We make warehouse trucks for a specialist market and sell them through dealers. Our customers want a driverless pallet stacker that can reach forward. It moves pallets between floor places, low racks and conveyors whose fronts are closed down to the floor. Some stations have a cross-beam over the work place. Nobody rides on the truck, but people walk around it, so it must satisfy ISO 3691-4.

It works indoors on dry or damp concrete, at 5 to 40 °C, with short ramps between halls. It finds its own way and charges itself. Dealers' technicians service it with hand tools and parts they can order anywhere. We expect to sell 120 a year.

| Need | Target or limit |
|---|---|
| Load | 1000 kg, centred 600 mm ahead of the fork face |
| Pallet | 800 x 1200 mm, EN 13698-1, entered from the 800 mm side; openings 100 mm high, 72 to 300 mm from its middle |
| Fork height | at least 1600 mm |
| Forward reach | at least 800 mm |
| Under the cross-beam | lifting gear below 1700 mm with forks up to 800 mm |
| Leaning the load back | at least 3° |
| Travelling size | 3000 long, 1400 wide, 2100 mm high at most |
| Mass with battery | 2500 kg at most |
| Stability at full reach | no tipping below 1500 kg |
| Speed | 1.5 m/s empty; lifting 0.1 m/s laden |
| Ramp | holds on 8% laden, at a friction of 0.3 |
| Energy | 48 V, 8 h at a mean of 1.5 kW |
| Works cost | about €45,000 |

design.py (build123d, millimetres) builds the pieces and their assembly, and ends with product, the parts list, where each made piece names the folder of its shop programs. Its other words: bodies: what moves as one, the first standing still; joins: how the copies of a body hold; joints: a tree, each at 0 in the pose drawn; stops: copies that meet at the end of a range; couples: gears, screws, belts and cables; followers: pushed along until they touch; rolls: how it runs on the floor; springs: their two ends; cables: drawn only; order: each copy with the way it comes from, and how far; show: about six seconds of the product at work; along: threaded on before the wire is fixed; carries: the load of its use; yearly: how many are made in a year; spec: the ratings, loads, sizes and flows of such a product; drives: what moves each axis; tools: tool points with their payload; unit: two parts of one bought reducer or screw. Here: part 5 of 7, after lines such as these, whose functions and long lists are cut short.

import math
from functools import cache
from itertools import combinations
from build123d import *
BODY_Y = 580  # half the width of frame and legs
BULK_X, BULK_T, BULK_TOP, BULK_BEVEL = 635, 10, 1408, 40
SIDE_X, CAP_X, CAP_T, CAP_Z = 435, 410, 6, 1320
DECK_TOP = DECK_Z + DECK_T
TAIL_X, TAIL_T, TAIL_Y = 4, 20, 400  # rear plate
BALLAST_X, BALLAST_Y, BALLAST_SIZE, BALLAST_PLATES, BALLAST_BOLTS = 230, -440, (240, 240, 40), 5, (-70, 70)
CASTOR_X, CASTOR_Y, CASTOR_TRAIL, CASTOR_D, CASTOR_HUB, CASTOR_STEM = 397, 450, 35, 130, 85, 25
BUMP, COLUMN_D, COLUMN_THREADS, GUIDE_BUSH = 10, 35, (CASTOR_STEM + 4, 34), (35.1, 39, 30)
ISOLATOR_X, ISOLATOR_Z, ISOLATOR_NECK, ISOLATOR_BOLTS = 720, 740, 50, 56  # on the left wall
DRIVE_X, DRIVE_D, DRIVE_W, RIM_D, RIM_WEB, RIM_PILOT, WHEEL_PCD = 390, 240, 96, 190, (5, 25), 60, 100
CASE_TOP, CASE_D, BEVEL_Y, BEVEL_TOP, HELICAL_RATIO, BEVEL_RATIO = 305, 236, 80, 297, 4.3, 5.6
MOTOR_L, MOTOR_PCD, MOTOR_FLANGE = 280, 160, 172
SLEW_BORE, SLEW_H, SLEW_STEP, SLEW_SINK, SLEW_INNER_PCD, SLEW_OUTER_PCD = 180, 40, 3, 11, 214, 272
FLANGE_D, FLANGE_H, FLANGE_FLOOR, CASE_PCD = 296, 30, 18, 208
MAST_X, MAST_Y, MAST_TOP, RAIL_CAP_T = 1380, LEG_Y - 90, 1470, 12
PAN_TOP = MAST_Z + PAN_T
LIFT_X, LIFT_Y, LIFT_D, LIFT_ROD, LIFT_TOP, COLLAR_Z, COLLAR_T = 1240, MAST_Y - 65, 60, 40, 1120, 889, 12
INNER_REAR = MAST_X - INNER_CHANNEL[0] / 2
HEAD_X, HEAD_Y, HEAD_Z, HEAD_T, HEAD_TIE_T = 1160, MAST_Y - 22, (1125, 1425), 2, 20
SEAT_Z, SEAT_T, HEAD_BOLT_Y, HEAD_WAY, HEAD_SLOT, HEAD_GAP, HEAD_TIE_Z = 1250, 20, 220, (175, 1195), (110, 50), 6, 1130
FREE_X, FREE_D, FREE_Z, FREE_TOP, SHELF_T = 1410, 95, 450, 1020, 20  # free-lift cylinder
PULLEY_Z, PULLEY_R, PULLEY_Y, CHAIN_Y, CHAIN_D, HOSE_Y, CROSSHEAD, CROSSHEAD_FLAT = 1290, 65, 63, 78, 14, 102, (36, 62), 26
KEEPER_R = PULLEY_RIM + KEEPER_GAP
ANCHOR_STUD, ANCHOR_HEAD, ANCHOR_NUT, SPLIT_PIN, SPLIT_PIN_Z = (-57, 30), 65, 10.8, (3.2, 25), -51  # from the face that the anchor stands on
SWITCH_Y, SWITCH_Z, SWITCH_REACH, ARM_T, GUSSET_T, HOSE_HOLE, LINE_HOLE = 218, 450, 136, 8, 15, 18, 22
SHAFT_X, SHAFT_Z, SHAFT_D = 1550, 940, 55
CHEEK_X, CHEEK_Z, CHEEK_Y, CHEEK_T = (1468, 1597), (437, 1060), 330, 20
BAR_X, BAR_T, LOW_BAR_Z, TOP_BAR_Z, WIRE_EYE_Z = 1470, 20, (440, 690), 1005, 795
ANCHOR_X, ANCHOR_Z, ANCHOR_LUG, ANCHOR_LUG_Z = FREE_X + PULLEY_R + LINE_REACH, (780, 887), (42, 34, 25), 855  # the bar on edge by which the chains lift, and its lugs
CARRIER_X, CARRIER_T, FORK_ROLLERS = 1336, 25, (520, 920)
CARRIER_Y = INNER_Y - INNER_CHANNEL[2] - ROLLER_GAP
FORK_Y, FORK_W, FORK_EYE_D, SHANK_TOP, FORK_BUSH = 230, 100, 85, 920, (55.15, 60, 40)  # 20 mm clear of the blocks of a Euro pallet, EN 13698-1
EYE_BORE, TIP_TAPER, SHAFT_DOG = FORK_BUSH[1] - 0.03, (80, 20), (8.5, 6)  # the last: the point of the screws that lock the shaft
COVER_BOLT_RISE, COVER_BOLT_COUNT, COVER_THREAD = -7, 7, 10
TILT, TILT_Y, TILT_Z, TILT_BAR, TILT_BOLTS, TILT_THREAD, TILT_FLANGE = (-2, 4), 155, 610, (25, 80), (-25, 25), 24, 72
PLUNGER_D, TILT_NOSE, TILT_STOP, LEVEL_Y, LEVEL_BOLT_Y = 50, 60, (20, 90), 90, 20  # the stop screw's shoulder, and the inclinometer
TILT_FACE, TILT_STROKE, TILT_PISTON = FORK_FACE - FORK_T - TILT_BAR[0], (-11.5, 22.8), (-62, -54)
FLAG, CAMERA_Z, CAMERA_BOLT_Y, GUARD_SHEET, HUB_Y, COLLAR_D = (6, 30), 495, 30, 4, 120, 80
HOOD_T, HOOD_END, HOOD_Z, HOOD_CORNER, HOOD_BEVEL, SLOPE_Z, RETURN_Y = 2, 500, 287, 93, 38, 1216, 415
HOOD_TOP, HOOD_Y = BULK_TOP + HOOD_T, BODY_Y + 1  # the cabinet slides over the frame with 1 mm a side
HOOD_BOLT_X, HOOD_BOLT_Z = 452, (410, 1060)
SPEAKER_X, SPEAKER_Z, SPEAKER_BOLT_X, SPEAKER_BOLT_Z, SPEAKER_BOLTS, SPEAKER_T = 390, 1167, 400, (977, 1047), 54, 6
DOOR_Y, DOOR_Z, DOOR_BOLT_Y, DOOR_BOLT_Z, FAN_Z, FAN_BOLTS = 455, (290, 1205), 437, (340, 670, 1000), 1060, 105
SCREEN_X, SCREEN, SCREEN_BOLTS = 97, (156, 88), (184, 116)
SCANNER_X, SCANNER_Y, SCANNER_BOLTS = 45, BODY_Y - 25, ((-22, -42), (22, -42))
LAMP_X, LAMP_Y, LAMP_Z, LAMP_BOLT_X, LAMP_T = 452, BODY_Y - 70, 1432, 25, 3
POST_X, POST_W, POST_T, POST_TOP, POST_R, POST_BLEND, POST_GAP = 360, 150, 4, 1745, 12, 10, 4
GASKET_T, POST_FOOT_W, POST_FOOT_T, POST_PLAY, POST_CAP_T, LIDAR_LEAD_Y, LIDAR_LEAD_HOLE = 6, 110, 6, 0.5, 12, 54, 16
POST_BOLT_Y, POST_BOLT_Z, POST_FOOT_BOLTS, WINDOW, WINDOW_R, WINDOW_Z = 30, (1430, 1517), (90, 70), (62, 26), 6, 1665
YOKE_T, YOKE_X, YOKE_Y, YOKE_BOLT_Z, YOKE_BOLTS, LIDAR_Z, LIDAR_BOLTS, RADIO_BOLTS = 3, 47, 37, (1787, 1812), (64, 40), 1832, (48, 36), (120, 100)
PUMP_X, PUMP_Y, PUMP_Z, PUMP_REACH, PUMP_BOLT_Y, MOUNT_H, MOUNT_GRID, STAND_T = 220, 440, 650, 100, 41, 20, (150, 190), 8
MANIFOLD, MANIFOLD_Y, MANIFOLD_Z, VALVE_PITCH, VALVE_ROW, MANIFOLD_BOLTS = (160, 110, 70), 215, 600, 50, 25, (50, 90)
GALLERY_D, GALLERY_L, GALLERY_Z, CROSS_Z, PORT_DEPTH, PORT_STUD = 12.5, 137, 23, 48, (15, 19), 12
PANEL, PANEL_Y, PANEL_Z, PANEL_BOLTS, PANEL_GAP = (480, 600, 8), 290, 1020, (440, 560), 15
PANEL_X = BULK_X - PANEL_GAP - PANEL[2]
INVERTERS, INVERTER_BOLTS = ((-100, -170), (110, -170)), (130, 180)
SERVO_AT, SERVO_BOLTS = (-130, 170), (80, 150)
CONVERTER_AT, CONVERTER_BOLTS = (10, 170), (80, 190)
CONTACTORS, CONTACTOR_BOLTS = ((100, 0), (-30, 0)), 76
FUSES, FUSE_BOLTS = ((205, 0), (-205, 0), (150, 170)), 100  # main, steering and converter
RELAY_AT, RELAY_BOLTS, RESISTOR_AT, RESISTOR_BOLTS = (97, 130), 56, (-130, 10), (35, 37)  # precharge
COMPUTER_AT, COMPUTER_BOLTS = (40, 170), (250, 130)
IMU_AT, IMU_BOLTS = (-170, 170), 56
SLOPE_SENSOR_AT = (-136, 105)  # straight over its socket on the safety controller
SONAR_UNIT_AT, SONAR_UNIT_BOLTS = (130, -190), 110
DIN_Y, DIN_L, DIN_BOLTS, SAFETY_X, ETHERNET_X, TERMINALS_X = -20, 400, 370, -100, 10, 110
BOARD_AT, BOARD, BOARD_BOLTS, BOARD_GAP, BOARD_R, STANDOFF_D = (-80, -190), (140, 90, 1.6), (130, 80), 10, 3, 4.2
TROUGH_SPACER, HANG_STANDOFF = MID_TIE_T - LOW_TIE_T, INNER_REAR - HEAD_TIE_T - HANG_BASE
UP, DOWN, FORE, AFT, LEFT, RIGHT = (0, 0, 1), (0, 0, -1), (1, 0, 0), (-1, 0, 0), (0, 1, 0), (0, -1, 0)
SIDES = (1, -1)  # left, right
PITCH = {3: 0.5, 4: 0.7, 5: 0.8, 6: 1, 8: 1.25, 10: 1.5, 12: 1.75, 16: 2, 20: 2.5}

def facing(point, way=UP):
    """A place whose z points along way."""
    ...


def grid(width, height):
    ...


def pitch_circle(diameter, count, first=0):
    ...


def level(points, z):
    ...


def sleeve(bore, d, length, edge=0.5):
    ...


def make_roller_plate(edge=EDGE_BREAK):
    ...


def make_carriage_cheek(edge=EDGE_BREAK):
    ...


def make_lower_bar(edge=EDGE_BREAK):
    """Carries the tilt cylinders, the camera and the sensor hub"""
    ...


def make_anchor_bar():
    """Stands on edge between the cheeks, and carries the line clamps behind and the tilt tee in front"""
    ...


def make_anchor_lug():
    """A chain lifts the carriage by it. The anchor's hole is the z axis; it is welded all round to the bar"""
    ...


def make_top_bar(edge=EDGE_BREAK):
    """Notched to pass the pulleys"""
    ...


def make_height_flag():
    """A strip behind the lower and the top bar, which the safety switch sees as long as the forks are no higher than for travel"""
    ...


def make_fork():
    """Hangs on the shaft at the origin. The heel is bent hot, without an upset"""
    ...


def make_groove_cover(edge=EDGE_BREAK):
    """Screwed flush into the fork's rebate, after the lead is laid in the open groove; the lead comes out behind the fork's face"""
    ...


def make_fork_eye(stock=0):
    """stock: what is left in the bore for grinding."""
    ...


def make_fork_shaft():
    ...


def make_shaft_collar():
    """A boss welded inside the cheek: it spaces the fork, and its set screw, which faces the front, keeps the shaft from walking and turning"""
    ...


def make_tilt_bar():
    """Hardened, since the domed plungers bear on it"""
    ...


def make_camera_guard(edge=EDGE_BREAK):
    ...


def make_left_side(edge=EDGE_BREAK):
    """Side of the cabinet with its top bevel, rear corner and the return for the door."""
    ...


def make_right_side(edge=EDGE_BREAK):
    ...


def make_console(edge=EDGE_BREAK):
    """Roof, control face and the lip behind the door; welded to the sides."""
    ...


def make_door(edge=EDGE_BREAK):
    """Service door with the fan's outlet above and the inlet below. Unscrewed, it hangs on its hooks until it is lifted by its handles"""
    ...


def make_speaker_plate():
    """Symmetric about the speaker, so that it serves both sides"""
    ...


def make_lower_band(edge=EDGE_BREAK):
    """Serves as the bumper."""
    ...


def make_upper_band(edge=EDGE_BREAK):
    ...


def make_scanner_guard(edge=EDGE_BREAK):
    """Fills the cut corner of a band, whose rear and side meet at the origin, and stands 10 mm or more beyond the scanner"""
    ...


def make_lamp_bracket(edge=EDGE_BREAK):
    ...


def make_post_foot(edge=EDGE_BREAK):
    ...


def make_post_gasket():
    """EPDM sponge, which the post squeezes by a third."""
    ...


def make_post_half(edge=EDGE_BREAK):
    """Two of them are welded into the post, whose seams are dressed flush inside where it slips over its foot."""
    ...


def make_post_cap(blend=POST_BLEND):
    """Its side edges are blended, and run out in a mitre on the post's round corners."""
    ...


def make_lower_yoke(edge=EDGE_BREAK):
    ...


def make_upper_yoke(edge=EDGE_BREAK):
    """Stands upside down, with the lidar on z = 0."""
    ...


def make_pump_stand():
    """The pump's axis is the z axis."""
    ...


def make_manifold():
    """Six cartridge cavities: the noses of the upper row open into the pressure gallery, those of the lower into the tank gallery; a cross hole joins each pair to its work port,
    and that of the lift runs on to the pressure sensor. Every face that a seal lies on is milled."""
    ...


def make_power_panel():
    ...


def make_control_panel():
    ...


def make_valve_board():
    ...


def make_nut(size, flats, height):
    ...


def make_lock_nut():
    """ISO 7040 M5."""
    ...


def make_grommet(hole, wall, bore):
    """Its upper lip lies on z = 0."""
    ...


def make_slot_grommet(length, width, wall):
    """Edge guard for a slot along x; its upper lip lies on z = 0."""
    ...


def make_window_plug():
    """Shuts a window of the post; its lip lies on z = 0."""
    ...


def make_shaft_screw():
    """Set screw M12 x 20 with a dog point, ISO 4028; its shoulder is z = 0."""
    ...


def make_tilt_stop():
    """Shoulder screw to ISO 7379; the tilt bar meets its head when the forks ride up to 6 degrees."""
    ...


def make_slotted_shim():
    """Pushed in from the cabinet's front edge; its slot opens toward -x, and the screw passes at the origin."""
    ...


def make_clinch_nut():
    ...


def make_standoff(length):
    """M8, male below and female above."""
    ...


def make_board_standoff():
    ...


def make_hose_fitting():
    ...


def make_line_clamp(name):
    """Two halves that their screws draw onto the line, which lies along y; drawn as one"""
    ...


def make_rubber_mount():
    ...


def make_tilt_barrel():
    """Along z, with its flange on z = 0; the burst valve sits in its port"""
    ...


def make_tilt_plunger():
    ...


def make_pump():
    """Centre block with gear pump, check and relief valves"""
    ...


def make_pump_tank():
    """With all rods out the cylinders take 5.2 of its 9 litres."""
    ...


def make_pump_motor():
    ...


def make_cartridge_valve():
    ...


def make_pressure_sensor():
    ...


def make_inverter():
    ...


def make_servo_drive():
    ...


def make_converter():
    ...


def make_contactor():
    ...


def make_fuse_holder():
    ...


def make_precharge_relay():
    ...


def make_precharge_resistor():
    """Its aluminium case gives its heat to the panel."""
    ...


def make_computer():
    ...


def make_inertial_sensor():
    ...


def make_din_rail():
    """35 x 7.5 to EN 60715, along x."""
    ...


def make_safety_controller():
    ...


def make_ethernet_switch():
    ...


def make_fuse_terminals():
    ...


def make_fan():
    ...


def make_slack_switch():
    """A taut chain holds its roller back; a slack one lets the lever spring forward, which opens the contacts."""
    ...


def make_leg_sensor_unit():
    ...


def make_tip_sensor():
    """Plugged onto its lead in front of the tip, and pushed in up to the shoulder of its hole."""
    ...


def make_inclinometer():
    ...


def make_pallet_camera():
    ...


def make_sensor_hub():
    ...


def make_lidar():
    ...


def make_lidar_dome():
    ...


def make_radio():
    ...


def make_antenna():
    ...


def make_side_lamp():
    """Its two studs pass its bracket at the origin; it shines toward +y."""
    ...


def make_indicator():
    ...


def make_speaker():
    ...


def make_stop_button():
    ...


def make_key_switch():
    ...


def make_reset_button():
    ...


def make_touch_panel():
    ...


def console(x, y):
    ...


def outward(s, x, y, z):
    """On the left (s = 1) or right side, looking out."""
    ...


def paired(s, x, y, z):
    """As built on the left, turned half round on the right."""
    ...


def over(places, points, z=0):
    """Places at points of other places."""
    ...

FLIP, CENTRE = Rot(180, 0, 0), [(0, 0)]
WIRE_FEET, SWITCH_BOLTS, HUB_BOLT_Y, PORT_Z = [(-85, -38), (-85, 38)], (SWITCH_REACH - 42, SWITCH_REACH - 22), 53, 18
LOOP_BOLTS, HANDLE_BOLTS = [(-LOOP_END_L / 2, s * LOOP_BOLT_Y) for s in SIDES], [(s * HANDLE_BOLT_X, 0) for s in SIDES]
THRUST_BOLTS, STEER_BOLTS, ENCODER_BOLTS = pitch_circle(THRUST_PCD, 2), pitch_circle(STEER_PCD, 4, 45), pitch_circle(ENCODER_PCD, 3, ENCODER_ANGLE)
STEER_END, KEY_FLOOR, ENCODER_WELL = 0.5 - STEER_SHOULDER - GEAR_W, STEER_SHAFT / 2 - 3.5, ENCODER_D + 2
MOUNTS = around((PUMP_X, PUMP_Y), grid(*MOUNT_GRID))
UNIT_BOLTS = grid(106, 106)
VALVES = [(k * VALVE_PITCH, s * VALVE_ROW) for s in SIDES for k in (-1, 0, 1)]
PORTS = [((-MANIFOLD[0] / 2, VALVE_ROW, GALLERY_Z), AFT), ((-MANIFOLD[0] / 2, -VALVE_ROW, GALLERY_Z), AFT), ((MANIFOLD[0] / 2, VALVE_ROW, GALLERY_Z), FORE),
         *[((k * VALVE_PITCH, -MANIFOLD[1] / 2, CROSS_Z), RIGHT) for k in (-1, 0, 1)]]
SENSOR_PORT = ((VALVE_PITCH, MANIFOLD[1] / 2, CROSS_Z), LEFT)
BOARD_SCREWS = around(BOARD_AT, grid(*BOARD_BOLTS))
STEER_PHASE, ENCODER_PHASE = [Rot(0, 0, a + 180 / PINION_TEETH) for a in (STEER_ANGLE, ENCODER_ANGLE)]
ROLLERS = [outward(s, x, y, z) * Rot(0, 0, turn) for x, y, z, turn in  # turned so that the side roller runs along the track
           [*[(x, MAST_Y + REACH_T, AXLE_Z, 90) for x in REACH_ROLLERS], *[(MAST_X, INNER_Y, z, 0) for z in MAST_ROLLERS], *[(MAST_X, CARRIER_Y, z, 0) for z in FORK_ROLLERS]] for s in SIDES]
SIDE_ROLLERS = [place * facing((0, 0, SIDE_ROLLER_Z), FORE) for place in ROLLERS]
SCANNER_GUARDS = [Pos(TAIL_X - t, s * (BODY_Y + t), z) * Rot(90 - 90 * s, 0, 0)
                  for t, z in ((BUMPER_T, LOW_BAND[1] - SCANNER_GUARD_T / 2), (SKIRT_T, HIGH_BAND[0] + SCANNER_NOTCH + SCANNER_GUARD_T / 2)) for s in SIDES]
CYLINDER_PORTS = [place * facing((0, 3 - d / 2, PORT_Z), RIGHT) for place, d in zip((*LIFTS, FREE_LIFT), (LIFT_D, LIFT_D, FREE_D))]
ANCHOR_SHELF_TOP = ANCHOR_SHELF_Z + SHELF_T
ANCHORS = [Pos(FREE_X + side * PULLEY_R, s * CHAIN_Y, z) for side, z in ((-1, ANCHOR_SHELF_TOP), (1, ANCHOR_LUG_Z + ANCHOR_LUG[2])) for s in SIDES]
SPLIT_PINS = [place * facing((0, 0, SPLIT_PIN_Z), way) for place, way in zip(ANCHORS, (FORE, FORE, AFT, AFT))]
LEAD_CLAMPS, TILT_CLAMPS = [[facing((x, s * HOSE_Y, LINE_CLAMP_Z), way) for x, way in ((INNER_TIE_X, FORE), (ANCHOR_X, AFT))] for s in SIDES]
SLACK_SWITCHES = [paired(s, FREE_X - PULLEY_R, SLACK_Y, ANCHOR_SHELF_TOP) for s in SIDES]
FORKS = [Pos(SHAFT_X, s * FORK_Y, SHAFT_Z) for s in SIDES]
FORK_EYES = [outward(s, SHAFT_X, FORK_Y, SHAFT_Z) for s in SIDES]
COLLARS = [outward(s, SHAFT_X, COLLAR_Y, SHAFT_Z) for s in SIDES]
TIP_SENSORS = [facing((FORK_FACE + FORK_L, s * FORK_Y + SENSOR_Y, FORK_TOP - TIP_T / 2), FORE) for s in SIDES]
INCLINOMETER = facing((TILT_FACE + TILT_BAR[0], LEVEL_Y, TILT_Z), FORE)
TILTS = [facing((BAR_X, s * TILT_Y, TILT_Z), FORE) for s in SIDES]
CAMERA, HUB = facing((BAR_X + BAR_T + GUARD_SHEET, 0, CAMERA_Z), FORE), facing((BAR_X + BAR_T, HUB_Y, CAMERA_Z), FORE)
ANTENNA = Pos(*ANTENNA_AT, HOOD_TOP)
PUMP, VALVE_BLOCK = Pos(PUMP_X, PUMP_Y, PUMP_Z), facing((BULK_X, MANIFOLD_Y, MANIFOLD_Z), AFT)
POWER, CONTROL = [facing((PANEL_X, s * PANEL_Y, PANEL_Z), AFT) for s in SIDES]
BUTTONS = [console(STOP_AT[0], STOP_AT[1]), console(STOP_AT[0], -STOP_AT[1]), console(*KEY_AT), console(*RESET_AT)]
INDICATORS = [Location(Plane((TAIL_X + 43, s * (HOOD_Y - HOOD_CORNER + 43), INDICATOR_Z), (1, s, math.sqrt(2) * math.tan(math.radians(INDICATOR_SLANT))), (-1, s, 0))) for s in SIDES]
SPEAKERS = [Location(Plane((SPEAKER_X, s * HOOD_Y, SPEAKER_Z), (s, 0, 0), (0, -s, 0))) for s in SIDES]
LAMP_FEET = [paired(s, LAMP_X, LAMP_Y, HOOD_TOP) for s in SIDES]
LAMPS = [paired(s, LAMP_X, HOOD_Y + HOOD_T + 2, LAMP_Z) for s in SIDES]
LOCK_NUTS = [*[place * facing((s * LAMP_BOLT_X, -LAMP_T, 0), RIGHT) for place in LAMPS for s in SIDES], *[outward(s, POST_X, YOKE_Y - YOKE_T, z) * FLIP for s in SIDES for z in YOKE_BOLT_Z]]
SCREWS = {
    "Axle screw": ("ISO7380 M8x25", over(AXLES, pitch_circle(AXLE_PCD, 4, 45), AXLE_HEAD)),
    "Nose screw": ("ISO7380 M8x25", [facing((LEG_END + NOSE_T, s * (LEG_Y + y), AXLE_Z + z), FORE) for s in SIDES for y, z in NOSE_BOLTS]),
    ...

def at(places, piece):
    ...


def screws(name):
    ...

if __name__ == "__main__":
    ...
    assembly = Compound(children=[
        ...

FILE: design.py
        *at(SLACK_SWITCHES, make_slack_switch()),  # Slack switch
        *at(LEAD_CLAMPS, make_line_clamp("hub")),  # Lead clamp
        *at(TILT_CLAMPS, make_line_clamp("tilt")),  # Tilt hose clamp
        *at([facing((INNER_REAR, s * HEAD_WAY[0], HEAD_WAY[1]), FORE) for s in SIDES], make_slot_grommet(*HEAD_SLOT, HEAD_TIE_T)),  # Head grommet
        *at([Pos(FREE_X - PULLEY_R, s * HOSE_Y, ANCHOR_SHELF_TOP) for s in SIDES], make_grommet(LINE_HOLE, SHELF_T, 12)),  # Shelf grommet

        *at([Pos(MAST_X, s * (CARRIER_Y - CARRIER_T / 2), 0) for s in SIDES], make_roller_plate()),  # Roller plate
        *at([Pos(SHAFT_X, s * (CHEEK_Y + CHEEK_T / 2), SHAFT_Z) for s in SIDES], make_carriage_cheek()),  # Carriage cheek
        Pos(BAR_X, 0, 0) * make_lower_bar(),  # Lower bar-1
        Pos(ANCHOR_X, 0, 0) * make_anchor_bar(),  # Anchor bar-1
        *at(over(ANCHORS[2:], CENTRE, -ANCHOR_LUG[2]), make_anchor_lug()),  # Anchor lug
        Pos(BAR_X, 0, TOP_BAR_Z) * make_top_bar(),  # Top bar-1
        Pos(BAR_X, SWITCH_Y, 0) * make_height_flag(),  # Height flag-1
        facing((SHAFT_X, 0, SHAFT_Z), LEFT) * make_fork_shaft(),  # Fork shaft-1
        *at(COLLARS, make_shaft_collar()),  # Shaft collar
        *at([place * facing((SHAFT_D / 2, 0, 0), FORE) for place in COLLARS], make_shaft_screw()),  # Shaft screw
        *at(FORKS, make_fork()),  # Fork
        *at(FORKS, make_groove_cover()),  # Groove cover
        *at(FORK_EYES, make_fork_eye()),  # Fork eye
        *at([place * Pos(0, 0, s * (FORK_W - FORK_BUSH[2]) / 2) for place in FORK_EYES for s in SIDES], sleeve(*FORK_BUSH)),  # Fork bush
        *at(TIP_SENSORS, make_tip_sensor()),  # Tip sensor
        Pos(TILT_FACE, 0, TILT_Z) * make_tilt_bar(),  # Tilt bar-1
        INCLINOMETER * make_inclinometer(),  # Inclinometer-1
        facing((BAR_X + BAR_T, 0, TILT_Z), FORE) * make_tilt_stop(),  # Tilt stop-1
        *at(TILTS, make_tilt_barrel()),  # Tilt barrel
        *at(TILTS, make_tilt_plunger()),  # Tilt plunger
        Pos(BAR_X + BAR_T, 0, CAMERA_Z) * make_camera_guard(),  # Camera guard-1
        CAMERA * make_pallet_camera(),  # Pallet camera-1
        HUB * make_sensor_hub(),  # Sensor hub-1

        *at(over([Pos()], MOUNTS, DECK_TOP), make_rubber_mount()),  # Rubber mount
        Pos(PUMP_X, PUMP_Y, DECK_TOP + MOUNT_H) * make_pump_stand(),  # Pump stand-1
        PUMP * make_pump(),  # Pump-1
        PUMP * make_pump_tank(),  # Pump tank-1
        PUMP * make_pump_motor(),  # Pump motor-1
        VALVE_BLOCK * make_manifold(),  # Manifold-1
        *at(over([VALVE_BLOCK], VALVES, MANIFOLD[2]), make_cartridge_valve()),  # Cartridge valve
        *at([VALVE_BLOCK * facing(*port) for port in PORTS] + CYLINDER_PORTS[:2], make_hose_fitting()),  # Hose fitting
        VALVE_BLOCK * facing(*SENSOR_PORT) * make_pressure_sensor(),  # Pressure sensor-1

        *at(over([POWER, CONTROL], grid(*PANEL_BOLTS), PANEL_X - BULK_X), make_standoff(PANEL_GAP)),  # Panel standoff
        POWER * make_power_panel(),  # Power panel-1
        *at(over([POWER], INVERTERS), make_inverter()),  # Inverter
        POWER * Pos(SERVO_AT) * make_servo_drive(),  # Servo drive-1
        POWER * Pos(CONVERTER_AT) * make_converter(),  # Converter-1
        *at(over([POWER], CONTACTORS), make_contactor()),  # Contactor
        POWER * Pos(FUSES[0]) * make_fuse_holder(),  # Main fuse-1
        *at(over([POWER], FUSES[1:]), make_fuse_holder()),  # Branch fuse
        POWER * Pos(RELAY_AT) * make_precharge_relay(),  # Precharge relay-1
        POWER * Pos(RESISTOR_AT) * make_precharge_resistor(),  # Precharge resistor-1
        CONTROL * make_control_panel(),  # Control panel-1
        CONTROL * Pos(COMPUTER_AT) * make_computer(),  # Computer-1
        CONTROL * Pos(IMU_AT) * make_inertial_sensor(),  # Inertial sensor-1
        CONTROL * Pos(SLOPE_SENSOR_AT) * make_inertial_sensor(),  # Slope sensor-1
        CONTROL * Pos(SONAR_UNIT_AT) * make_leg_sensor_unit(),  # Leg sensor unit-1
        CONTROL * Pos(0, DIN_Y) * make_din_rail(),  # DIN rail-1
        CONTROL * Pos(SAFETY_X, DIN_Y) * make_safety_controller(),  # Safety controller-1
        CONTROL * Pos(ETHERNET_X, DIN_Y) * make_ethernet_switch(),  # Ethernet switch-1
        CONTROL * Pos(TERMINALS_X, DIN_Y) * make_fuse_terminals(),  # Fuse terminals-1
        *at(over([CONTROL], BOARD_SCREWS, -PANEL[2]), make_board_standoff()),  # Board standoff
        CONTROL * Pos(*BOARD_AT, BOARD_GAP) * make_valve_board(),  # Valve board-1

        make_lower_band(),  # Lower band-1
        make_upper_band(),  # Upper band-1
        *at(SCANNER_GUARDS, make_scanner_guard()),  # Scanner guard
        make_left_side(),  # Left side-1
        make_right_side(),  # Right side-1
        make_console(),  # Console-1
        *at([outward(s, HOOD_BOLT_X, BODY_Y, z) for s in SIDES for z in HOOD_BOLT_Z], make_slotted_shim()),  # Cabinet shim
        make_door(),  # Door-1
        *at([facing((TAIL_X, s * DOOR_BOLT_Y, z), FORE) for s in SIDES for z in DOOR_BOLT_Z], make_clinch_nut()),  # Clinch nut
        facing((TAIL_X - HOOD_T, 0, FAN_Z), FORE) * make_fan(),  # Fan-1
        *at(SPEAKERS, make_speaker_plate()),  # Speaker plate
        *at(over(SPEAKERS, CENTRE, SPEAKER_T), make_speaker()),  # Speaker
        *at(INDICATORS, make_indicator()),  # Indicator
        *at(BUTTONS[:2], make_stop_button()),  # Stop button
        BUTTONS[2] * make_key_switch(),  # Key switch-1
        BUTTONS[3] * make_reset_button(),  # Reset button-1
        ANTENNA * make_antenna(),  # Antenna-1
        *at(over([*BUTTONS, ANTENNA], CENTRE, -HOOD_T - 6), make_nut(22, 27, 6)),  # Button nut
        console(SCREEN_X, 0) * make_touch_panel(),  # Touch panel-1
        *at(LAMP_FEET, make_lamp_bracket()),  # Lamp bracket
        *at(over(LAMP_FEET, CENTRE, LAMP_T), make_grommet(12, LAMP_T + HOOD_T + CAP_T, 6)),  # Lamp grommet

        Pos(POST_X, LIDAR_LEAD_Y, POST_TOP) * make_grommet(LIDAR_LEAD_HOLE, POST_CAP_T, 6),  # Post grommet-1
        *at(LAMPS, make_side_lamp()),  # Side lamp
        Pos(POST_X, 0, HOOD_TOP) * make_post_foot(),  # Post foot-1
        Pos(POST_X, 0, HOOD_TOP) * make_post_gasket(),  # Post gasket-1
        *at([paired(s, POST_X, 0, HOOD_TOP + POST_GAP) for s in SIDES], make_post_half()),  # Post half
        Pos(POST_X, 0, POST_TOP) * make_post_cap(),  # Post cap-1
        *at([outward(s, POST_X, POST_W / 2, WINDOW_Z) for s in SIDES], make_window_plug()),  # Window plug
        Pos(POST_X, 0, POST_TOP - POST_CAP_T) * make_radio(),  # Radio-1
        Pos(POST_X, 0, POST_TOP) * make_lower_yoke(),  # Lower yoke-1
        Pos(POST_X, 0, LIDAR_Z) * FLIP * make_upper_yoke(),  # Upper yoke-1
        Pos(POST_X, 0, LIDAR_Z) * make_lidar(),  # Lidar-1
        Pos(POST_X, 0, LIDAR_Z + 46) * make_lidar_dome(),  # Lidar dome-1
        *at(LOCK_NUTS, make_lock_nut()),  # Lock nut

        *screws("Axle screw"),  # Axle screw
        *screws("Nose screw"),  # Nose screw
        *screws("Leg sensor screw"),  # Leg sensor screw
        *screws("Scanner screw"),  # Scanner screw
        *screws("Ballast screw"),  # Ballast screw
        *screws("Plate screw"),  # Plate screw
        *screws("Spring screw"),  # Spring screw
        *screws("Wheel screw"),  # Wheel screw
        *screws("Flange screw"),  # Flange screw
        *screws("Ring screw"),  # Ring screw
        *screws("Slewing screw"),  # Slewing screw
        *screws("Motor screw"),  # Motor screw
        *screws("Steering screw"),  # Steering screw
        *screws("Pinion screw"),  # Pinion screw
        *screws("Encoder screw"),  # Encoder screw
        *screws("Thrust screw"),  # Thrust screw
        *screws("Entry screw"),  # Entry screw
        *screws("Energy chain screw"),  # Energy chain screw
        *screws("Mast chain screw"),  # Mast chain screw
        *screws("Trough screw"),  # Trough screw
        *screws("Clip screw"),  # Clip screw
        *screws("Line clamp screw"),  # Line clamp screw
        *screws("Keeper screw"),  # Keeper screw
        *screws("Slack switch screw"),  # Slack switch screw
        *screws("Rail cap screw"),  # Rail cap screw
        *screws("Barrel screw"),  # Barrel screw
        *screws("Rod screw"),  # Rod screw
        *screws("Crosshead screw"),  # Crosshead screw
        *screws("Stop screw"),  # Stop screw
        *screws("Head screw"),  # Head screw
        *screws("Switch screw"),  # Switch screw
        *screws("Sensor screw"),  # Sensor screw
        *screws("Tee screw"),  # Tee screw
        *screws("Tilt screw"),  # Tilt screw
        *screws("Camera screw"),  # Camera screw
        *screws("Hub screw"),  # Hub screw
        *screws("Fork screw"),  # Fork screw
        *screws("Inclinometer screw"),  # Inclinometer screw
        *screws("Tip set screw"),  # Tip set screw
        *screws("Cover screw"),  # Cover screw
        *screws("Battery screw"),  # Battery screw
        *screws("Lid screw"),  # Lid screw
        *screws("Block screw"),  # Block screw
        *screws("Contact screw"),  # Contact screw
        *screws("Lug screw"),  # Lug screw
        *screws("Isolator screw"),  # Isolator screw
        *screws("Handle screw"),  # Handle screw
        *screws("Stand screw"),  # Stand screw
        *screws("Pump screw"),  # Pump screw
        *screws("Power unit screw"),  # Power unit screw
        *screws("Clamp screw"),  # Clamp screw
        *screws("Manifold screw"),  # Manifold screw
        *screws("Panel screw"),  # Panel screw
        *screws("Inverter screw"),  # Inverter screw
        *screws("Power screw"),  # Power screw
        *screws("Resistor screw"),  # Resistor screw
        *screws("Control screw"),  # Control screw
        *screws("Rail screw"),  # Rail screw
        *screws("Board screw"),  # Board screw
        *screws("Bumper screw"),  # Bumper screw
        *screws("Skirt screw"),  # Skirt screw
        *screws("Cabinet screw"),  # Cabinet screw
        *screws("Speaker screw"),  # Speaker screw
        *screws("Speaker plate screw"),  # Speaker plate screw
        *screws("Screen screw"),  # Screen screw
        *screws("Door screw"),  # Door screw
        *screws("Fan screw"),  # Fan screw
        *screws("Bracket screw"),  # Bracket screw
        *screws("Post foot screw"),  # Post foot screw
        *screws("Post screw"),  # Post screw
        *screws("Radio screw"),  # Radio screw
        *screws("Yoke screw"),  # Yoke screw
        *screws("Yoke pivot screw"),  # Yoke pivot screw
        *screws("Lidar screw"),  # Lidar screw
    ])


# ---------------------------------------------------------------- product

def c(name, *numbers):
    """Copies of a piece by their numbers."""
    return [f"{name}-{k}" for k in numbers or (1,)]


def first(name, count):
    return c(name, *range(1, count + 1))


def made(material, finish, *names, **more):
    return {name: {"folder": name.lower().replace(" ", "_"), "material": material, "finish": finish, **more} for name in names}


def bought(what, material, *parts):
    """The parts of one bought unit, each as (name, finish, grams, its threads...)."""
    return {name: {"bought": what, "material": material, "finish": finish, "grams": grams, **({"threads": sum(threads, [])} if threads else {})} for name, finish, grams, *threads in parts}


def threads(size, depth, way, points, male=False, pitch=None):
    """Threads that run from points against way."""
    return [{"male": male, "d": size, "pitch": pitch or PITCH[size], "from": list(p), "to": [a - depth * b for a, b in zip(p, way)]} for p in points]


S235, S355, C45, CRMO, DC01 = "mild steel S235", "structural steel S355", "steel C45", "alloy steel 42CrMo4", "steel DC01"
BLUE, BLACK, GRAPHITE, GREY, ZINC, PLASTIC = "#214d8e paint", "#0b0e12 paint", "#1c2024 paint", "#3a3d44 paint", "zinc steel", "black plastic"
ORIGIN = [(0, 0, 0)]


def foot_threads(d):
    return threads(12, 20, DOWN, ORIGIN) + threads(14, PORT_DEPTH[0], RIGHT, [(0, 3 - d / 2, PORT_Z)], pitch=1.5)


def standoff(name, length, grams):
    return bought(f"hexagon standoff M8 x {length:g}, male and female", "steel", (name, ZINC, grams, threads(8, BULK_T - 1, UP, ORIGIN, True), threads(8, 11, UP, [(0, 0, length)])))


BUTTON_THREAD = threads(22, 18, UP, ORIGIN, True, 1.5)
PIECES = {
    **made(S355, BLACK, "Bulkhead", "Bulkhead side", "Deck", "Rear plate", "Clevis lug", "Reach channel", "Leg web", "Wheel plate", "Leg nose", "Bay floor", "Drive pier", "Drive plate", "Guide sleeve"),  # two of the lugs take the mast's paint
    **made(S235, BLACK, "Bulkhead cap", "Leg shell", "Lead conduit", "Bay wall", "Lid ledge", "Bay lid", "Ballast", "Pump stand", "Lamp bracket"),
    **made(S355, GRAPHITE, "Reach side", "Reach pan", "Outer rail", "Rail cap", "Mast eye", "Lower tie", "Middle tie", "Cylinder collar", "Inner rail", "Inner tie", "Mast rib", "Cylinder shelf", "Gusset", "Anchor shelf", "Head tie", "Head seat",
           "Switch arm", "Carriage stop", "Roller stub", "Roller plate", "Carriage cheek", "Shaft collar", "Lower bar", "Anchor bar", "Anchor lug", "Top bar", "Height flag"),
    **made(DC01, GRAPHITE, "Head cover", "Chain trough"),
    **made(S235, GRAPHITE, "Camera guard", "Pulley keeper"),
    **made(CRMO, GREY, "Fork", "Fork eye"),
    **made(S235, GREY, "Groove cover"),
    **made(C45, GREY, "Fork shaft"),
    **made(DC01, BLUE, "Left side", "Right side", "Console", "Door"),
    **made(S235, BLUE, "Lower band", "Upper band", "Scanner guard", "Post half", "Post cap", "Lower yoke", "Upper yoke"),
    **made(S235, ZINC, "Post foot", "Speaker plate"),
    **made(S355, ZINC, "Axle spacer", "Bearing spacer", "Spring cap", "Pinion washer"),
    **made(C45, "blackened steel", "Load axle", "Clevis pin", "Chain pulley", "Drive rim", "Drive flange", "Thrust cap"),
    **made(CRMO, "blackened steel", "Tilt bar", "Crosshead", "Steering pinion"),
    **made("cast iron", "#b9915f paint", "Load wheel"),
    **made("foam", "black rubber", "Post gasket"),  # closed-cell EPDM
    **made("hardened shaft steel", "steel", "Guide column"),
    **made("spring steel", "blackened steel", "Castor spring"),
    **made("stainless steel 304", "steel", "Thrust shim"),
    **made("acetal (POM)", PLASTIC, "Encoder pinion"),
    **made("phenolic laminate", PLASTIC, "Contact block"),
    **made("copper", "copper", "Charging contact", "Contact post"),
    **made("aluminium 6061-T6", "aluminium", "Manifold"),
    **made("aluminium 5052-H32", "aluminium", "Power panel", "Control panel"),
    **made("FR4", "green", "Valve board"),
    **{name: {"bought": designation} for name, (designation, _) in SCREWS.items()},
    **{name: {"bought": SCREWS[name][0], "finish": "blackened steel"} for name in ("Axle screw", "Nose screw", "Head screw", "Keeper screw", "Cover screw")},
    "Anchor nut": {"bought": "ISO4032 M12"},
    "Lock nut": {"bought": "ISO7040 M5"},
    "Contact washer": {"bought": "ISO7089 M8"},
    "Clinch nut": {"bought": "CLINCH M6"},
    "Board standoff": {"bought": "STANDOFF M3x18"},
    "Pin circlip": {"bought": "circlip DIN 471 25 x 1.2", "material": "spring steel", "finish": "blackened steel", "flexible": True},
    "Pulley circlip": {"bought": "circlip DIN 471 30 x 1.5", "material": "spring steel", "finish": "blackened steel", "flexible": True},
    "Split pin": {"bought": "split pin ISO 1234 3.2 x 25", "material": "steel", "finish": ZINC, "grams": 1.5, "set": True},
    # A bought unit is listed with one material, that of its housing or of what its screws hold in
    **bought("parallel key DIN 6885 A 6 x 6 x 28", "steel", ("Steering key", "steel", 7.5)),
    **bought("spring pin ISO 8750 3 x 24", "spring steel", ("Encoder pin", "blackened steel", 1)),
    **bought("set screw with dog point ISO 4028 M12 x 20", "steel", ("Shaft screw", "blackened steel", 12, threads(12, 20 - SHAFT_DOG[1], DOWN, ORIGIN, True))),
    **bought("hardened dowel pin DIN 6325 14 m6 x 32", "steel", ("Side pin", "steel", 38)),
    **bought("spacer ring 6.4 x 16 x 5", "steel", ("Trough spacer", ZINC, 6)),
    **bought("shoulder screw ISO 7379 20 x 90, M16", "steel", ("Tilt stop", "blackened steel", 320, threads(16, 22, UP, ORIGIN, True))),
    **bought("shim ring DIN 988 40 x 50 x 1", "steel", ("Axle shim", "steel", 5.5)),
    **bought("slotted shim 60 x 30 x 1 for M6, picked from 0.5 to 2 thick to suit", "steel", ("Cabinet shim", ZINC, 13)),
    **bought("conical spring washer DIN 6796 M8", "spring steel", ("Lug washer", ZINC, 3)),
    **bought("right-angled cable lug 25 mm2, M8", "copper", ("Cable lug", "copper", 20)),
    **bought("ball bearing 6208-2RS", "steel", ("Wheel bearing inner", "steel", 130), ("Wheel bearing outer", "steel", 240)),
    **bought("ball bearing 6406-2RS", "steel", ("Pulley bearing inner", "steel", 220), ("Pulley bearing outer", "steel", 520)),
    **bought("sealed mast roller bearing 60 x 123.6 x 30", "steel", ("Big roller inner", "steel", 480), ("Big roller", "steel", 1550)),
    **bought("sealed mast roller bearing 60 x 107.6 x 30", "steel", ("Small roller inner", "steel", 400), ("Small roller", "steel", 980)),
    **bought("sealed needle track roller RNA2200-2RS, 14 x 30 x 13.8, crowned", "steel", ("Side roller", "steel", 52)),
    **bought("PTFE-lined plain bush 35 x 39 x 30", "bronze", ("Guide bush", "bronze", 55)),
    **bought("PTFE-lined plain bush 55 x 60 x 40", "bronze", ("Fork bush", "bronze", 140)),
    **bought("press-on band tyre 300 x 70 x 270, cast polyurethane 92 Shore A on a steel band, 1800 kg", "steel", ("Load tyre", "#46292a rubber", 2300)),
    **bought("press-on band tyre 240 x 94 x 190, cast polyurethane 92 Shore A on a steel band, 1600 kg", "steel", ("Drive tyre", "#46292a rubber", 3800)),
    **bought("twin-wheel swivel castor 130 mm with stem M16, polyurethane, 700 kg", "steel", ("Castor head", BLACK, 560, threads(16, CASTOR_STEM, DOWN, [(0, 0, -BUMP)], True)),
             ("Castor swivel", BLACK, 1900), ("Castor hub", "#a9abb0 paint", 1900), ("Castor tyre", "#46292a rubber", 240)),
    **bought("four-point slewing bearing 180 x 330 x 43, sealed, with 108 outside teeth of module 3", "steel",
             ("Slewing inner ring", "steel", 5700, threads(10, 25, UP, level(pitch_circle(SLEW_INNER_PCD, 8, 22.5), SLEW_H + SLEW_STEP))), ("Slewing outer ring", "steel", 10900)),
    **bought("helical-bevel wheel gearbox 24:1, 400 Nm, wheel load 1500 kg, oil bath with taper roller bearings and lip seal", "cast iron",
             ("Reducer case", GRAPHITE, 29000, threads(10, 22, UP, level(pitch_circle(CASE_PCD, 8, 22.5), CASE_TOP)), threads(6, 16, UP, level(pitch_circle(MOTOR_PCD, 4, 45), CASE_TOP))),
             ("Reducer pinion", "steel", 170), ("Reducer shaft", "steel", 2700), ("Reducer output", "steel", 5200, threads(12, 26.8, DOWN, level(pitch_circle(WHEEL_PCD, 6), RIM_WEB[1])))),
    **bought("permanent-magnet traction motor 48 V 2.2 kW 3000 rpm with 16 Nm spring brake 24 V and 1024-line safety encoder with two outputs", "aluminium", ("Traction motor", "aluminium", 4800), ("Traction stator", "copper", 9500),
             ("Traction rotor", "steel", 7800), ("Traction brake", "blackened steel", 3400), ("Traction encoder", PLASTIC, 200)),
    **bought("servo motor 48 V 400 W 3000 rpm with planetary gearbox 40:1 of size 90, 100 Nm, output in taper roller bearings for 4.5 kN radial", "steel", ("Steering reducer", "aluminium", 3300), ("Steering motor", BLACK, 400),
             ("Steering stator", "copper", 550), ("Steering rotor", "steel", 450), ("Steering shaft", "steel", 750, threads(8, 19, DOWN, [(0, 0, STEER_END)]))),
    **bought("multiturn absolute safety encoder 58 mm, clamping flange, shaft 10 x 20, CANopen Safety, 24 V 1 W", "aluminium",
             ("Steering encoder", "aluminium", 380, threads(4, 9, DOWN, level(ENCODER_BOLTS, 0))), ("Encoder shaft", "steel", 35)),
    **bought("double-acting hydraulic cylinder 50/35 x 900, 160 bar, cushioned", "steel", ("Reach barrel", BLACK, 8500), ("Reach rod", "chrome", 8000)),
    **bought("hydraulic plunger cylinder 40 x 870, 160 bar, with burst valve", "steel", ("Lift barrel", BLACK, 12000, foot_threads(LIFT_D)), ("Lift rod", "chrome", 8500, threads(12, 24, UP, [(0, 0, SEAT_Z - PAN_TOP)]))),
    **bought("single-acting hydraulic cylinder 80/50 x 415, 160 bar, with burst valve", "steel", ("Free barrel", BLACK, 12500, foot_threads(FREE_D)),
             ("Free rod", "chrome", 9800, threads(16, 32, UP, [(0, 0, PULLEY_Z - CROSSHEAD_FLAT - FREE_Z)]))),
    **bought("flanged hydraulic plunger cylinder 50 x 35, 160 bar, with burst valve and a restrictor for 2 l/min in its port", "steel", ("Tilt barrel", BLACK, 2000), ("Tilt plunger", "chrome", 1700)),
    **bought("hydraulic power unit 48 V 3 kW, 17 l/min, check valve, relief 75 bar, 9 l tank with strainer", "aluminium", ("Pump", "aluminium", 5500, threads(10, 20, FORE, [(PUMP_REACH, s * PUMP_BOLT_Y, 0) for s in SIDES])),
             ("Pump tank", "#e8e4d0 plastic", 8800, threads(8, 12, UP, level(UNIT_BOLTS, -35))), ("Pump motor", BLACK, 16000)),
    **bought("proportional 2/2 poppet cartridge valve M20 x 1.5, normally shut both ways, with manual override, 24 V 18 W, 20 l/min", "steel", ("Cartridge valve", "blackened steel", 330, threads(20, 12, UP, ORIGIN, True, 1.5))),
    **bought("two-channel safety pressure sensor 0 to 160 bar, M14 x 1.5, 24 V 1 W", "steel", ("Pressure sensor", "steel", 90, threads(14, PORT_STUD, UP, ORIGIN, True, 1.5))),
    **bought("hose fitting M14 x 1.5 with sealing ring, ISO 9974", "steel", ("Hose fitting", ZINC, 30, threads(14, PORT_STUD, UP, ORIGIN, True, 1.5))),
    **bought("banjo elbow M14 x 1.5 with hollow screw and sealing rings, ISO 9974", "steel", ("Hose banjo", ZINC, 140, threads(14, PORT_STUD, UP, ORIGIN, True, 1.5))),
    **bought("cable grommet 12 x 11", "rubber", ("Lamp grommet", "black rubber", 2)),
    **bought("split cable grommet 16 x 12", "rubber", ("Post grommet", "black rubber", 3)),
    **bought("split cable grommet 22 x 20", "rubber", ("Shelf grommet", "black rubber", 7)),
    **bought("split cable grommet 18 x 20", "rubber", ("Deck grommet", "black rubber", 4)),
    **bought("split cable bush for square tube 15 x 2", "LDPE", ("Conduit bush", PLASTIC, 1.2)),
    **bought("blanking grommet 62 x 26 x 4", "rubber", ("Window plug", "black rubber", 6)),
    **bought("edge grommet 80 x 40 x 10", "rubber", ("Battery grommet", "black rubber", 12)),
    **bought("edge grommet 110 x 50 x 20", "rubber", ("Head grommet", "black rubber", 25)),
    **bought("split cable entry plate with eight clamping grommets", "PA6", ("Bulkhead entry", PLASTIC, 120)),
    **bought("energy chain 68 x 21 inside, R60, 900 long, with its fixed end", "PA6", ("Energy chain fixed end", PLASTIC, 450)),
    **bought("moving end for an energy chain 68 x 21", "PA6", ("Energy chain moving end", PLASTIC, 60)),
    **bought("energy chain 38 x 21 inside, R75, 1330 long, with its fixed end", "PA6", ("Mast chain fixed end", PLASTIC, 350)),  # half of the chain hangs on each end
    **bought("moving end for an energy chain 38 x 21", "PA6", ("Mast chain moving end", PLASTIC, 350)),
    **bought("recessed handle 100 x 34", "PA6", ("Handle", PLASTIC, 70, threads(4, 10, UP, level(HANDLE_BOLTS, 0)))),
    **bought("split clamp block for four lines", "PP", ("Hose clamp", PLASTIC, 60)),
    **bought("split hose clamp 10 mm, DIN 3015-2", "PP", ("Tilt hose clamp", PLASTIC, 45)),
    **bought("split cable clamp 7 mm with rubber insert, DIN 3015-2", "PP", ("Lead clamp", PLASTIC, 45)),
    **bought("rubber-lined P-clip 14 x 15, DIN 3016", "steel", ("Hose clip", ZINC, 12)),
    **bought("hydraulic tee block for DN8", "steel", ("Lift tee", ZINC, 380)),
    **bought("hydraulic tee block for DN5", "steel", ("Tilt tee", ZINC, 380)),
    **bought("rubber mount 40 x 20, M8 male and female", "steel", ("Rubber mount", "black rubber", 70, threads(8, 15, UP, ORIGIN, True), threads(8, 12, UP, [(0, 0, MOUNT_H)]))),
    **bought("leaf chain anchor M12 for LH0844, cross-drilled for a split pin", "steel", ("Chain anchor", ZINC, 135, threads(12, ANCHOR_STUD[1] - ANCHOR_STUD[0], UP, [(0, 0, ANCHOR_STUD[1])], True))),
    **bought("eye screw M6 for a draw wire", "steel", ("Wire eye", ZINC, 10, threads(6, 10, UP, ORIGIN, True))),
    **standoff("Panel standoff", PANEL_GAP, 22), **standoff("Chain standoff", HANG_STANDOFF, 22), **standoff("Keeper standoff", KEEPER_R - CROSSHEAD_FLAT, 57),
    **bought("lithium iron phosphate battery 51.2 V 280 Ah with BMS, protection, thermistors, 200 A fuse and charge relay", "steel", ("Battery", GREY, 150000)),
    **bought("lockable rotary battery isolator 80 V 250 A", "PA6", ("Isolator", "#c0281e plastic", 350, threads(5, 12, UP, level(grid(ISOLATOR_BOLTS, ISOLATOR_BOLTS), 0)))),
    **bought("motor controller 48 V 150 A, CANopen, with safe torque off and brake output", "aluminium", ("Inverter", PLASTIC, 2200)),
    **bought("servo drive 48 V 30 A, CANopen, with safe torque off", "aluminium", ("Servo drive", PLASTIC, 600)),
    **bought("isolated DC-DC converter 48 V to 24 V 480 W with remote on-off", "aluminium", ("Converter", "aluminium", 1100)),
    **bought("DC contactor 200 A with mirror contact, coil 24 V 6 W", "PA6", ("Contactor", PLASTIC, 650)),
    **bought("DC relay 80 V 20 A with mirror contact, coil 24 V 2 W", "PA6", ("Precharge relay", PLASTIC, 150)),
    **bought("wirewound resistor 4.7 ohm in an aluminium case, size HS100", "aluminium", ("Precharge resistor", "aluminium", 115)),
    **bought("fuse 150 A 80 V in its holder", "PA6", ("Main fuse", "#c0281e plastic", 150)),
    **bought("fuse 30 A 80 V in its holder", "PA6", ("Branch fuse", "#c0281e plastic", 140)),
    **bought("fanless industrial computer 24 V 45 W", "aluminium", ("Computer", "aluminium", 2800)),
    **bought("inertial sensor 24 V 1 W", "aluminium", ("Inertial sensor", "#d9731a paint", 70)),
    **bought("two-channel safety inclinometer, CANopen Safety, 24 V 1 W", "aluminium", ("Slope sensor", "#e6c21e paint", 70)),
    **bought("DIN rail 35 x 7.5 x 400", "steel", ("DIN rail", ZINC, 140)),
    **bought("safety controller with speed monitor, 24 V 8 W, with rail clip", "PC", ("Safety controller", "#e6c21e plastic", 700)),
    **bought("PoE+ Ethernet switch, 8 ports, 24 V 5 W, with a booster that gives its ports 54 V 2 A (IEEE 802.3at), with rail clip", "aluminium", ("Ethernet switch", GREY, 650)),
    **bought("fused terminal block 24 V 20 A, 10 ways, with rail clip", "PA6", ("Fuse terminals", "#9a9da3 plastic", 350)),
    **bought("fan 120 x 25 with finger guard, 24 V 3 W", "PA6", ("Fan", PLASTIC, 160, threads(4, 12, DOWN, level(grid(FAN_BOLTS, FAN_BOLTS), 0)))),
    **bought("two-channel safety draw-wire sensor 2 m, CANopen Safety, 24 V 1 W", "aluminium", ("Wire sensor", "aluminium", 550)),
    **bought("inductive safety switch with two self-testing outputs, 24 V, range 15 mm", "PA6", ("Proximity switch", PLASTIC, 50)),
    **bought("roller-lever safety switch with two positive-break contacts, 24 V", "PA6", ("Slack switch", PLASTIC, 110)),
    **bought("ultrasonic safety transducer, beam 34 x 10 degrees, range 2 m, with lead and M8 plug", "PA6", ("Leg sensor", PLASTIC, 25)),
    **bought("evaluation unit for two ultrasonic safety transducers, two self-testing outputs each, 24 V 3 W", "aluminium", ("Leg sensor unit", "#e6c21e paint", 250)),
    **bought("photoelectric sensor 12 x 45, smooth barrel with M8 socket, 24 V", "brass", ("Tip sensor", "#a01414 plastic", 25)),
    **bought("inclinometer 24 V 1 W, 0.05 degrees", "aluminium", ("Inclinometer", PLASTIC, 110, threads(5, 13, DOWN, [(s * LEVEL_BOLT_Y, 0, 0) for s in SIDES]))),
    **bought("time-of-flight camera 24 V 10 W", "aluminium", ("Pallet camera", PLASTIC, 400, threads(5, 13, DOWN, [(s * CAMERA_BOLT_Y, 0, 0) for s in SIDES]))),
    **bought("Ethernet sensor hub, five ports, PoE+ 2 W, with a converter that gives its sensors 24 V 0.8 A", "PA6", ("Sensor hub", PLASTIC, 150)),
    **bought("safety laser scanner 270 degrees, 24 V 6 W", "aluminium", ("Safety scanner", PLASTIC, 600, threads(5, 12, UP, level(SCANNER_BOLTS, 0)))),
    **bought("3D navigation lidar 360 degrees, PoE 7 W", "aluminium", ("Lidar", "#d4dade paint", 235, threads(3, 7, DOWN, level(grid(*LIDAR_BOLTS), 0))), ("Lidar dome", "#8b95b0 plastic", 30)),
    **bought("Wi-Fi roof antenna 2.4 and 5 GHz, stud M22 x 1.5", "PC", ("Antenna", PLASTIC, 90, BUTTON_THREAD)),
    **bought("Wi-Fi client with antenna socket, PoE 5 W", "PC", ("Radio", PLASTIC, 600, threads(5, 12, UP, level(grid(*RADIO_BOLTS), 0)))),
    **bought("LED warning line lamp 24 V 10 W", "aluminium", ("Side lamp", BLACK, 380, threads(5, 12, LEFT, [(s * LAMP_BOLT_X, 0, 0) for s in SIDES], True))),
    **bought("self-adhesive LED indicator 24 V 1 W", "PC", ("Indicator", "#b4f5dc plastic", 30)),
    **bought("warning speaker 24 V 5 W", "steel", ("Speaker", PLASTIC, 120)),
    **bought("emergency stop button 22 mm, two break contacts, 24 V", "PA6", ("Stop button", "#dba458 plastic", 70, BUTTON_THREAD)),
    **bought("key switch 22 mm, 24 V", "PA6", ("Key switch", "#3c4147 plastic", 60, BUTTON_THREAD)),
    **bought("reset button 22 mm, 24 V", "PA6", ("Reset button", "#6a7a94 plastic", 40, BUTTON_THREAD)),
    **bought("fixing nut M22 x 1.5", "PA6", ("Button nut", PLASTIC, 3, threads(22, 6, DOWN, ORIGIN, pitch=1.5))),
    **bought("touch panel 7 inch, PoE 8 W", "aluminium", ("Touch panel", PLASTIC, 700, threads(4, 10, UP, level(grid(*SCREEN_BOLTS), -HOOD_T)))),
}


# Order of assembly. Each weldment is painted after its last weld, and chains and lines go in with the units that they join; neither is a step here

def put(way, *copies, travel=250):
    names = [name for part in copies for name in ([part] if isinstance(part, str) else part)]
    return [{"put": names, "from": list(way), "travel": travel} if way else {"put": names}]


def normal(place):
    return tuple(round(v, 4) + 0.0 for v in place.z_axis.direction)


def drive(name, *numbers, travel=20):
    """Steps that drive screws home along their axes."""
    designation, places = SCREWS[name]
    ways = {}
    for k in numbers or range(1, len(places) + 1):
        ways.setdefault(normal(places[k - 1]), []).extend(c(name, k))
    return [step for way, names in ways.items() for step in put(way, names, travel=int(designation.split("x")[1]) + travel)]


def both(name, travel=250, after=0):
    """A left and a right copy, each from its own side."""
    return put(LEFT, c(name, after + 1), travel=travel) + put(RIGHT, c(name, after + 2), travel=travel)


def group(name, *steps):
    return [{"group": name, "steps": sum(steps, [])}]


def thrust_cap(k):
    return group(f"thrust cap {k}", put(None, c("Thrust cap", k)), put(normal(ROLLERS[k - 1]), c("Side roller", k), travel=30), put(normal(SIDE_ROLLERS[k - 1]), c("Side pin", k), travel=55))


def rollers(kind, numbers, shift=0):
    steps = []
    for k in numbers:
        way = normal(ROLLERS[k - 1])
        steps += put(way, c(f"{kind} roller inner", k - shift), c(f"{kind} roller", k - shift), travel=60) + put(way, c("Thrust shim", k), travel=20) + put(way, f"@thrust cap {k}", travel=40)
    return steps + drive("Thrust screw", *[2 * k - n for k in numbers for n in (1, 0)])


def anchors(*numbers):
    """A nut to set the chain's length, the nut that bears the load, its lock nut, and the split pin."""
    nuts = lambda n: c("Anchor nut", *[3 * k - n for k in numbers])
    return (put(UP, nuts(2), travel=20) + put(UP, c("Chain anchor", *numbers), travel=80) + put(DOWN, nuts(1), travel=40) + put(DOWN, nuts(0), travel=30)
            + put(normal(SPLIT_PINS[numbers[0] - 1]), c("Split pin", *numbers), travel=25))


def leg(k, out):
    return group(f"leg {k}", put(None, c("Reach channel", k)), put(out, c("Leg shell", k)), put(out, c("Leg web", k)), put(out, c("Wheel plate", k)), put(DOWN, c("Lead conduit", k)))


def nose(k):
    return group(f"nose {k}", put(None, c("Leg nose", k)), put(AFT, c("Leg sensor", k), travel=30), drive("Leg sensor screw", 2 * k - 1, 2 * k))


def load_wheel(k, out, inward):
    near, far = 2 * k - 1, 2 * k
    return group(f"load wheel {k}", put(None, c("Load wheel", k)), put(out, c("Load tyre", k), travel=80), put(out, c("Wheel bearing inner", near), c("Wheel bearing outer", near), travel=50),
                 put(inward, c("Bearing spacer", k), travel=80), put(inward, c("Wheel bearing inner", far), c("Wheel bearing outer", far), travel=50), put(out, c("Axle shim", near), travel=10), put(inward, c("Axle shim", far), travel=10),
                 put(out, c("Axle spacer", near), travel=30), put(inward, c("Axle spacer", far), travel=30))


def castor(k):
    return group(f"castor {k}", put(None, c("Castor head", k), c("Castor swivel", k), c("Castor hub", k), c("Castor tyre", 2 * k - 1, 2 * k)), put(UP, c("Guide column", k), travel=40), put(UP, c("Castor spring", k)))


def fork(k):
    screws = COVER_BOLT_COUNT + 1
    return group(f"fork {k}", put(None, c("Fork", k)), put(UP, c("Fork eye", k)), put(normal(FORK_EYES[k - 1]), c("Fork bush", 2 * k - 1), travel=60), put(normal(FORK_EYES[2 - k]), c("Fork bush", 2 * k), travel=60),
                 put(FORE, c("Tip sensor", k), travel=60), drive("Tip set screw", k), put(LEFT, c("Groove cover", k), travel=20), drive("Cover screw", *range(screws * (k - 1) + 1, screws * k + 1)))


def pulley(k, out):
    return group(f"pulley {k}", put(None, c("Chain pulley", k)), put(out, c("Pulley bearing inner", k), c("Pulley bearing outer", k), travel=60))


def side_lamp(k, out):
    return group(f"lamp {k}", put(None, c("Lamp bracket", k)), put(out, c("Side lamp", k)), put(normal(LOCK_NUTS[2 * k - 1]), c("Lock nut", 2 * k - 1, 2 * k), travel=20))


def speaker(k):
    return group(f"speaker {k}", put(None, c("Speaker plate", k)), put(normal(SPEAKERS[k - 1]), c("Speaker", k)), drive("Speaker screw", *range(4 * k - 3, 4 * k + 1)))


CONSOLE_UP, CONSOLE_DOWN = normal(BUTTONS[0]), normal(BUTTONS[0] * FLIP)
ORDER = [
    *group("tail", put(None, "Rear plate-1"), put(FORE, c("Clevis lug", 1, 2))), *leg(1, LEFT), *leg(2, RIGHT),
    *put(None, "Bulkhead-1"), *put(AFT, "Deck-1"), *put(UP, first("Drive pier", 2)), *put(UP, first("Guide sleeve", 2)), *both("Bulkhead side"), *put(UP, "Bulkhead cap-1"), *put(AFT, "@tail"), *put(FORE, "@leg 1"), *put(FORE, "@leg 2"),
    *put(UP, "Bay floor-1"), *put(FORE, "Bay wall-1", travel=400), *put(UP, first("Lid ledge", 2)),
    *load_wheel(1, LEFT, RIGHT), *load_wheel(2, RIGHT, LEFT), *put(UP, "@load wheel 1", travel=300), *put(UP, "@load wheel 2", travel=300), *both("Load axle"), *drive("Axle screw"),
    *put(DOWN, c("Guide bush", 1, 3), travel=90), *put(UP, c("Guide bush", 2, 4), travel=50), *castor(1), *castor(2), *put(DOWN, "@castor 1"), *put(DOWN, "@castor 2"), *put(UP, first("Spring cap", 2), travel=30), *drive("Spring screw"),
    *put(UP, first("Deck grommet", 4), travel=40), *put(DOWN, "Energy chain fixed end-1"), *drive("Energy chain screw", 1, 2), *put(FORE, "Wire sensor-1", travel=400), *drive("Sensor screw", 1, 2),
    *put(AFT, c("Conduit bush", 1, 3), travel=20), *put(FORE, c("Conduit bush", 2, 4), travel=20), *put(FORE, "Bulkhead entry-1", travel=400), *drive("Entry screw"), *put(AFT, "Battery grommet-1", travel=40),
    {"put": ["Reach barrel-1", "Reach rod-1"], "path": [[0, 0, -12], [1300, 0, 0]]}, *put(RIGHT, "Clevis pin-1", travel=90), *put(LEFT, "Pin circlip-1", travel=30),
    *[step for name in first("Ballast", BALLAST_PLATES) for step in put(UP, name)], *drive("Ballast screw"),

    *group("drive wheel", put(None, "Drive rim-1"), put(RIGHT, "Drive tyre-1", travel=110)),
    *group("steering gear", put(None, "Steering reducer-1", "Steering motor-1", "Steering stator-1", "Steering rotor-1", "Steering shaft-1"), put(tuple(STEER_PHASE.x_axis.direction), "Steering key-1", travel=50),
           put(DOWN, "Steering pinion-1", travel=60), put(DOWN, "Pinion washer-1", travel=20), drive("Pinion screw")),
    *group("drive plate", put(None, "Drive plate-1"), put(UP, "Steering encoder-1", "Encoder shaft-1"), drive("Encoder screw"), put(DOWN, "Encoder pinion-1", travel=40), put(tuple(ENCODER_PHASE.x_axis.direction), "Encoder pin-1", travel=50)),
    *group("drive", put(None, "Reducer case-1", "Reducer pinion-1", "Reducer shaft-1", "Reducer output-1"), put(RIGHT, "@drive wheel"), drive("Wheel screw"),
           put(UP, "Drive flange-1"), drive("Flange screw"), put(UP, "Slewing inner ring-1", "Slewing outer ring-1"), drive("Ring screw"), put(UP, "@drive plate"), drive("Slewing screw"),
           put(UP, "Traction motor-1", "Traction stator-1", "Traction rotor-1", "Traction brake-1", "Traction encoder-1"), drive("Motor screw"), put(UP, "@steering gear"), drive("Steering screw", travel=280)),
    {"put": ["@drive"], "path": [[0, 0, 560], [-800, 0, 0]]}, *drive("Plate screw"),

    *group("outer mast", put(None, "Lower tie-1"), both("Mast eye"), put(FORE, first("Outer rail", 2)), put(AFT, "Middle tie-1"), put(AFT, first("Cylinder collar", 2))),
    *fork(1), *fork(2), *group("forks", put(None, "Tilt bar-1"), put(FORE, "@fork 1"), put(FORE, "@fork 2"), drive("Fork screw"), put(FORE, "Inclinometer-1"), drive("Inclinometer screw")),
    *[step for k in range(1, len(ROLLERS) + 1) for step in thrust_cap(k)],
    *group("fork carriage", put(None, "Lower bar-1"), put(AFT, first("Roller plate", 2)), put(FORE, "Anchor bar-1"), put(AFT, first("Anchor lug", 2)), put(FORE, "Top bar-1"), both("Carriage cheek"), put(FORE, first("Shaft collar", 2)),
           put(AFT, "Height flag-1"), both("Roller stub", 60, 8), both("Roller stub", 60, 10), rollers("Small", range(9, 13), 8),
           *[put(AFT, c("Tilt barrel", k), c("Tilt plunger", k)) for k in (1, 2)], drive("Tilt screw"), put(FORE, "Camera guard-1"), put(FORE, "Pallet camera-1"), drive("Camera screw"),
           put(FORE, "Sensor hub-1"), drive("Hub screw"), put(FORE, "Tilt tee-1"), drive("Tee screw", 3, 4), put(LEFT, "Wire eye-2", travel=40), anchors(3, 4),
           put(AFT, "Lead clamp-2", "Tilt hose clamp-2"), drive("Line clamp screw", 5, 6, 7, 8)),
    *pulley(1, LEFT), *pulley(2, RIGHT), *group("crosshead", put(None, "Crosshead-1"), put(LEFT, "@pulley 1"), put(RIGHT, "@pulley 2"), both("Pulley circlip", 50), put(UP, first("Keeper standoff", 2), travel=70)),
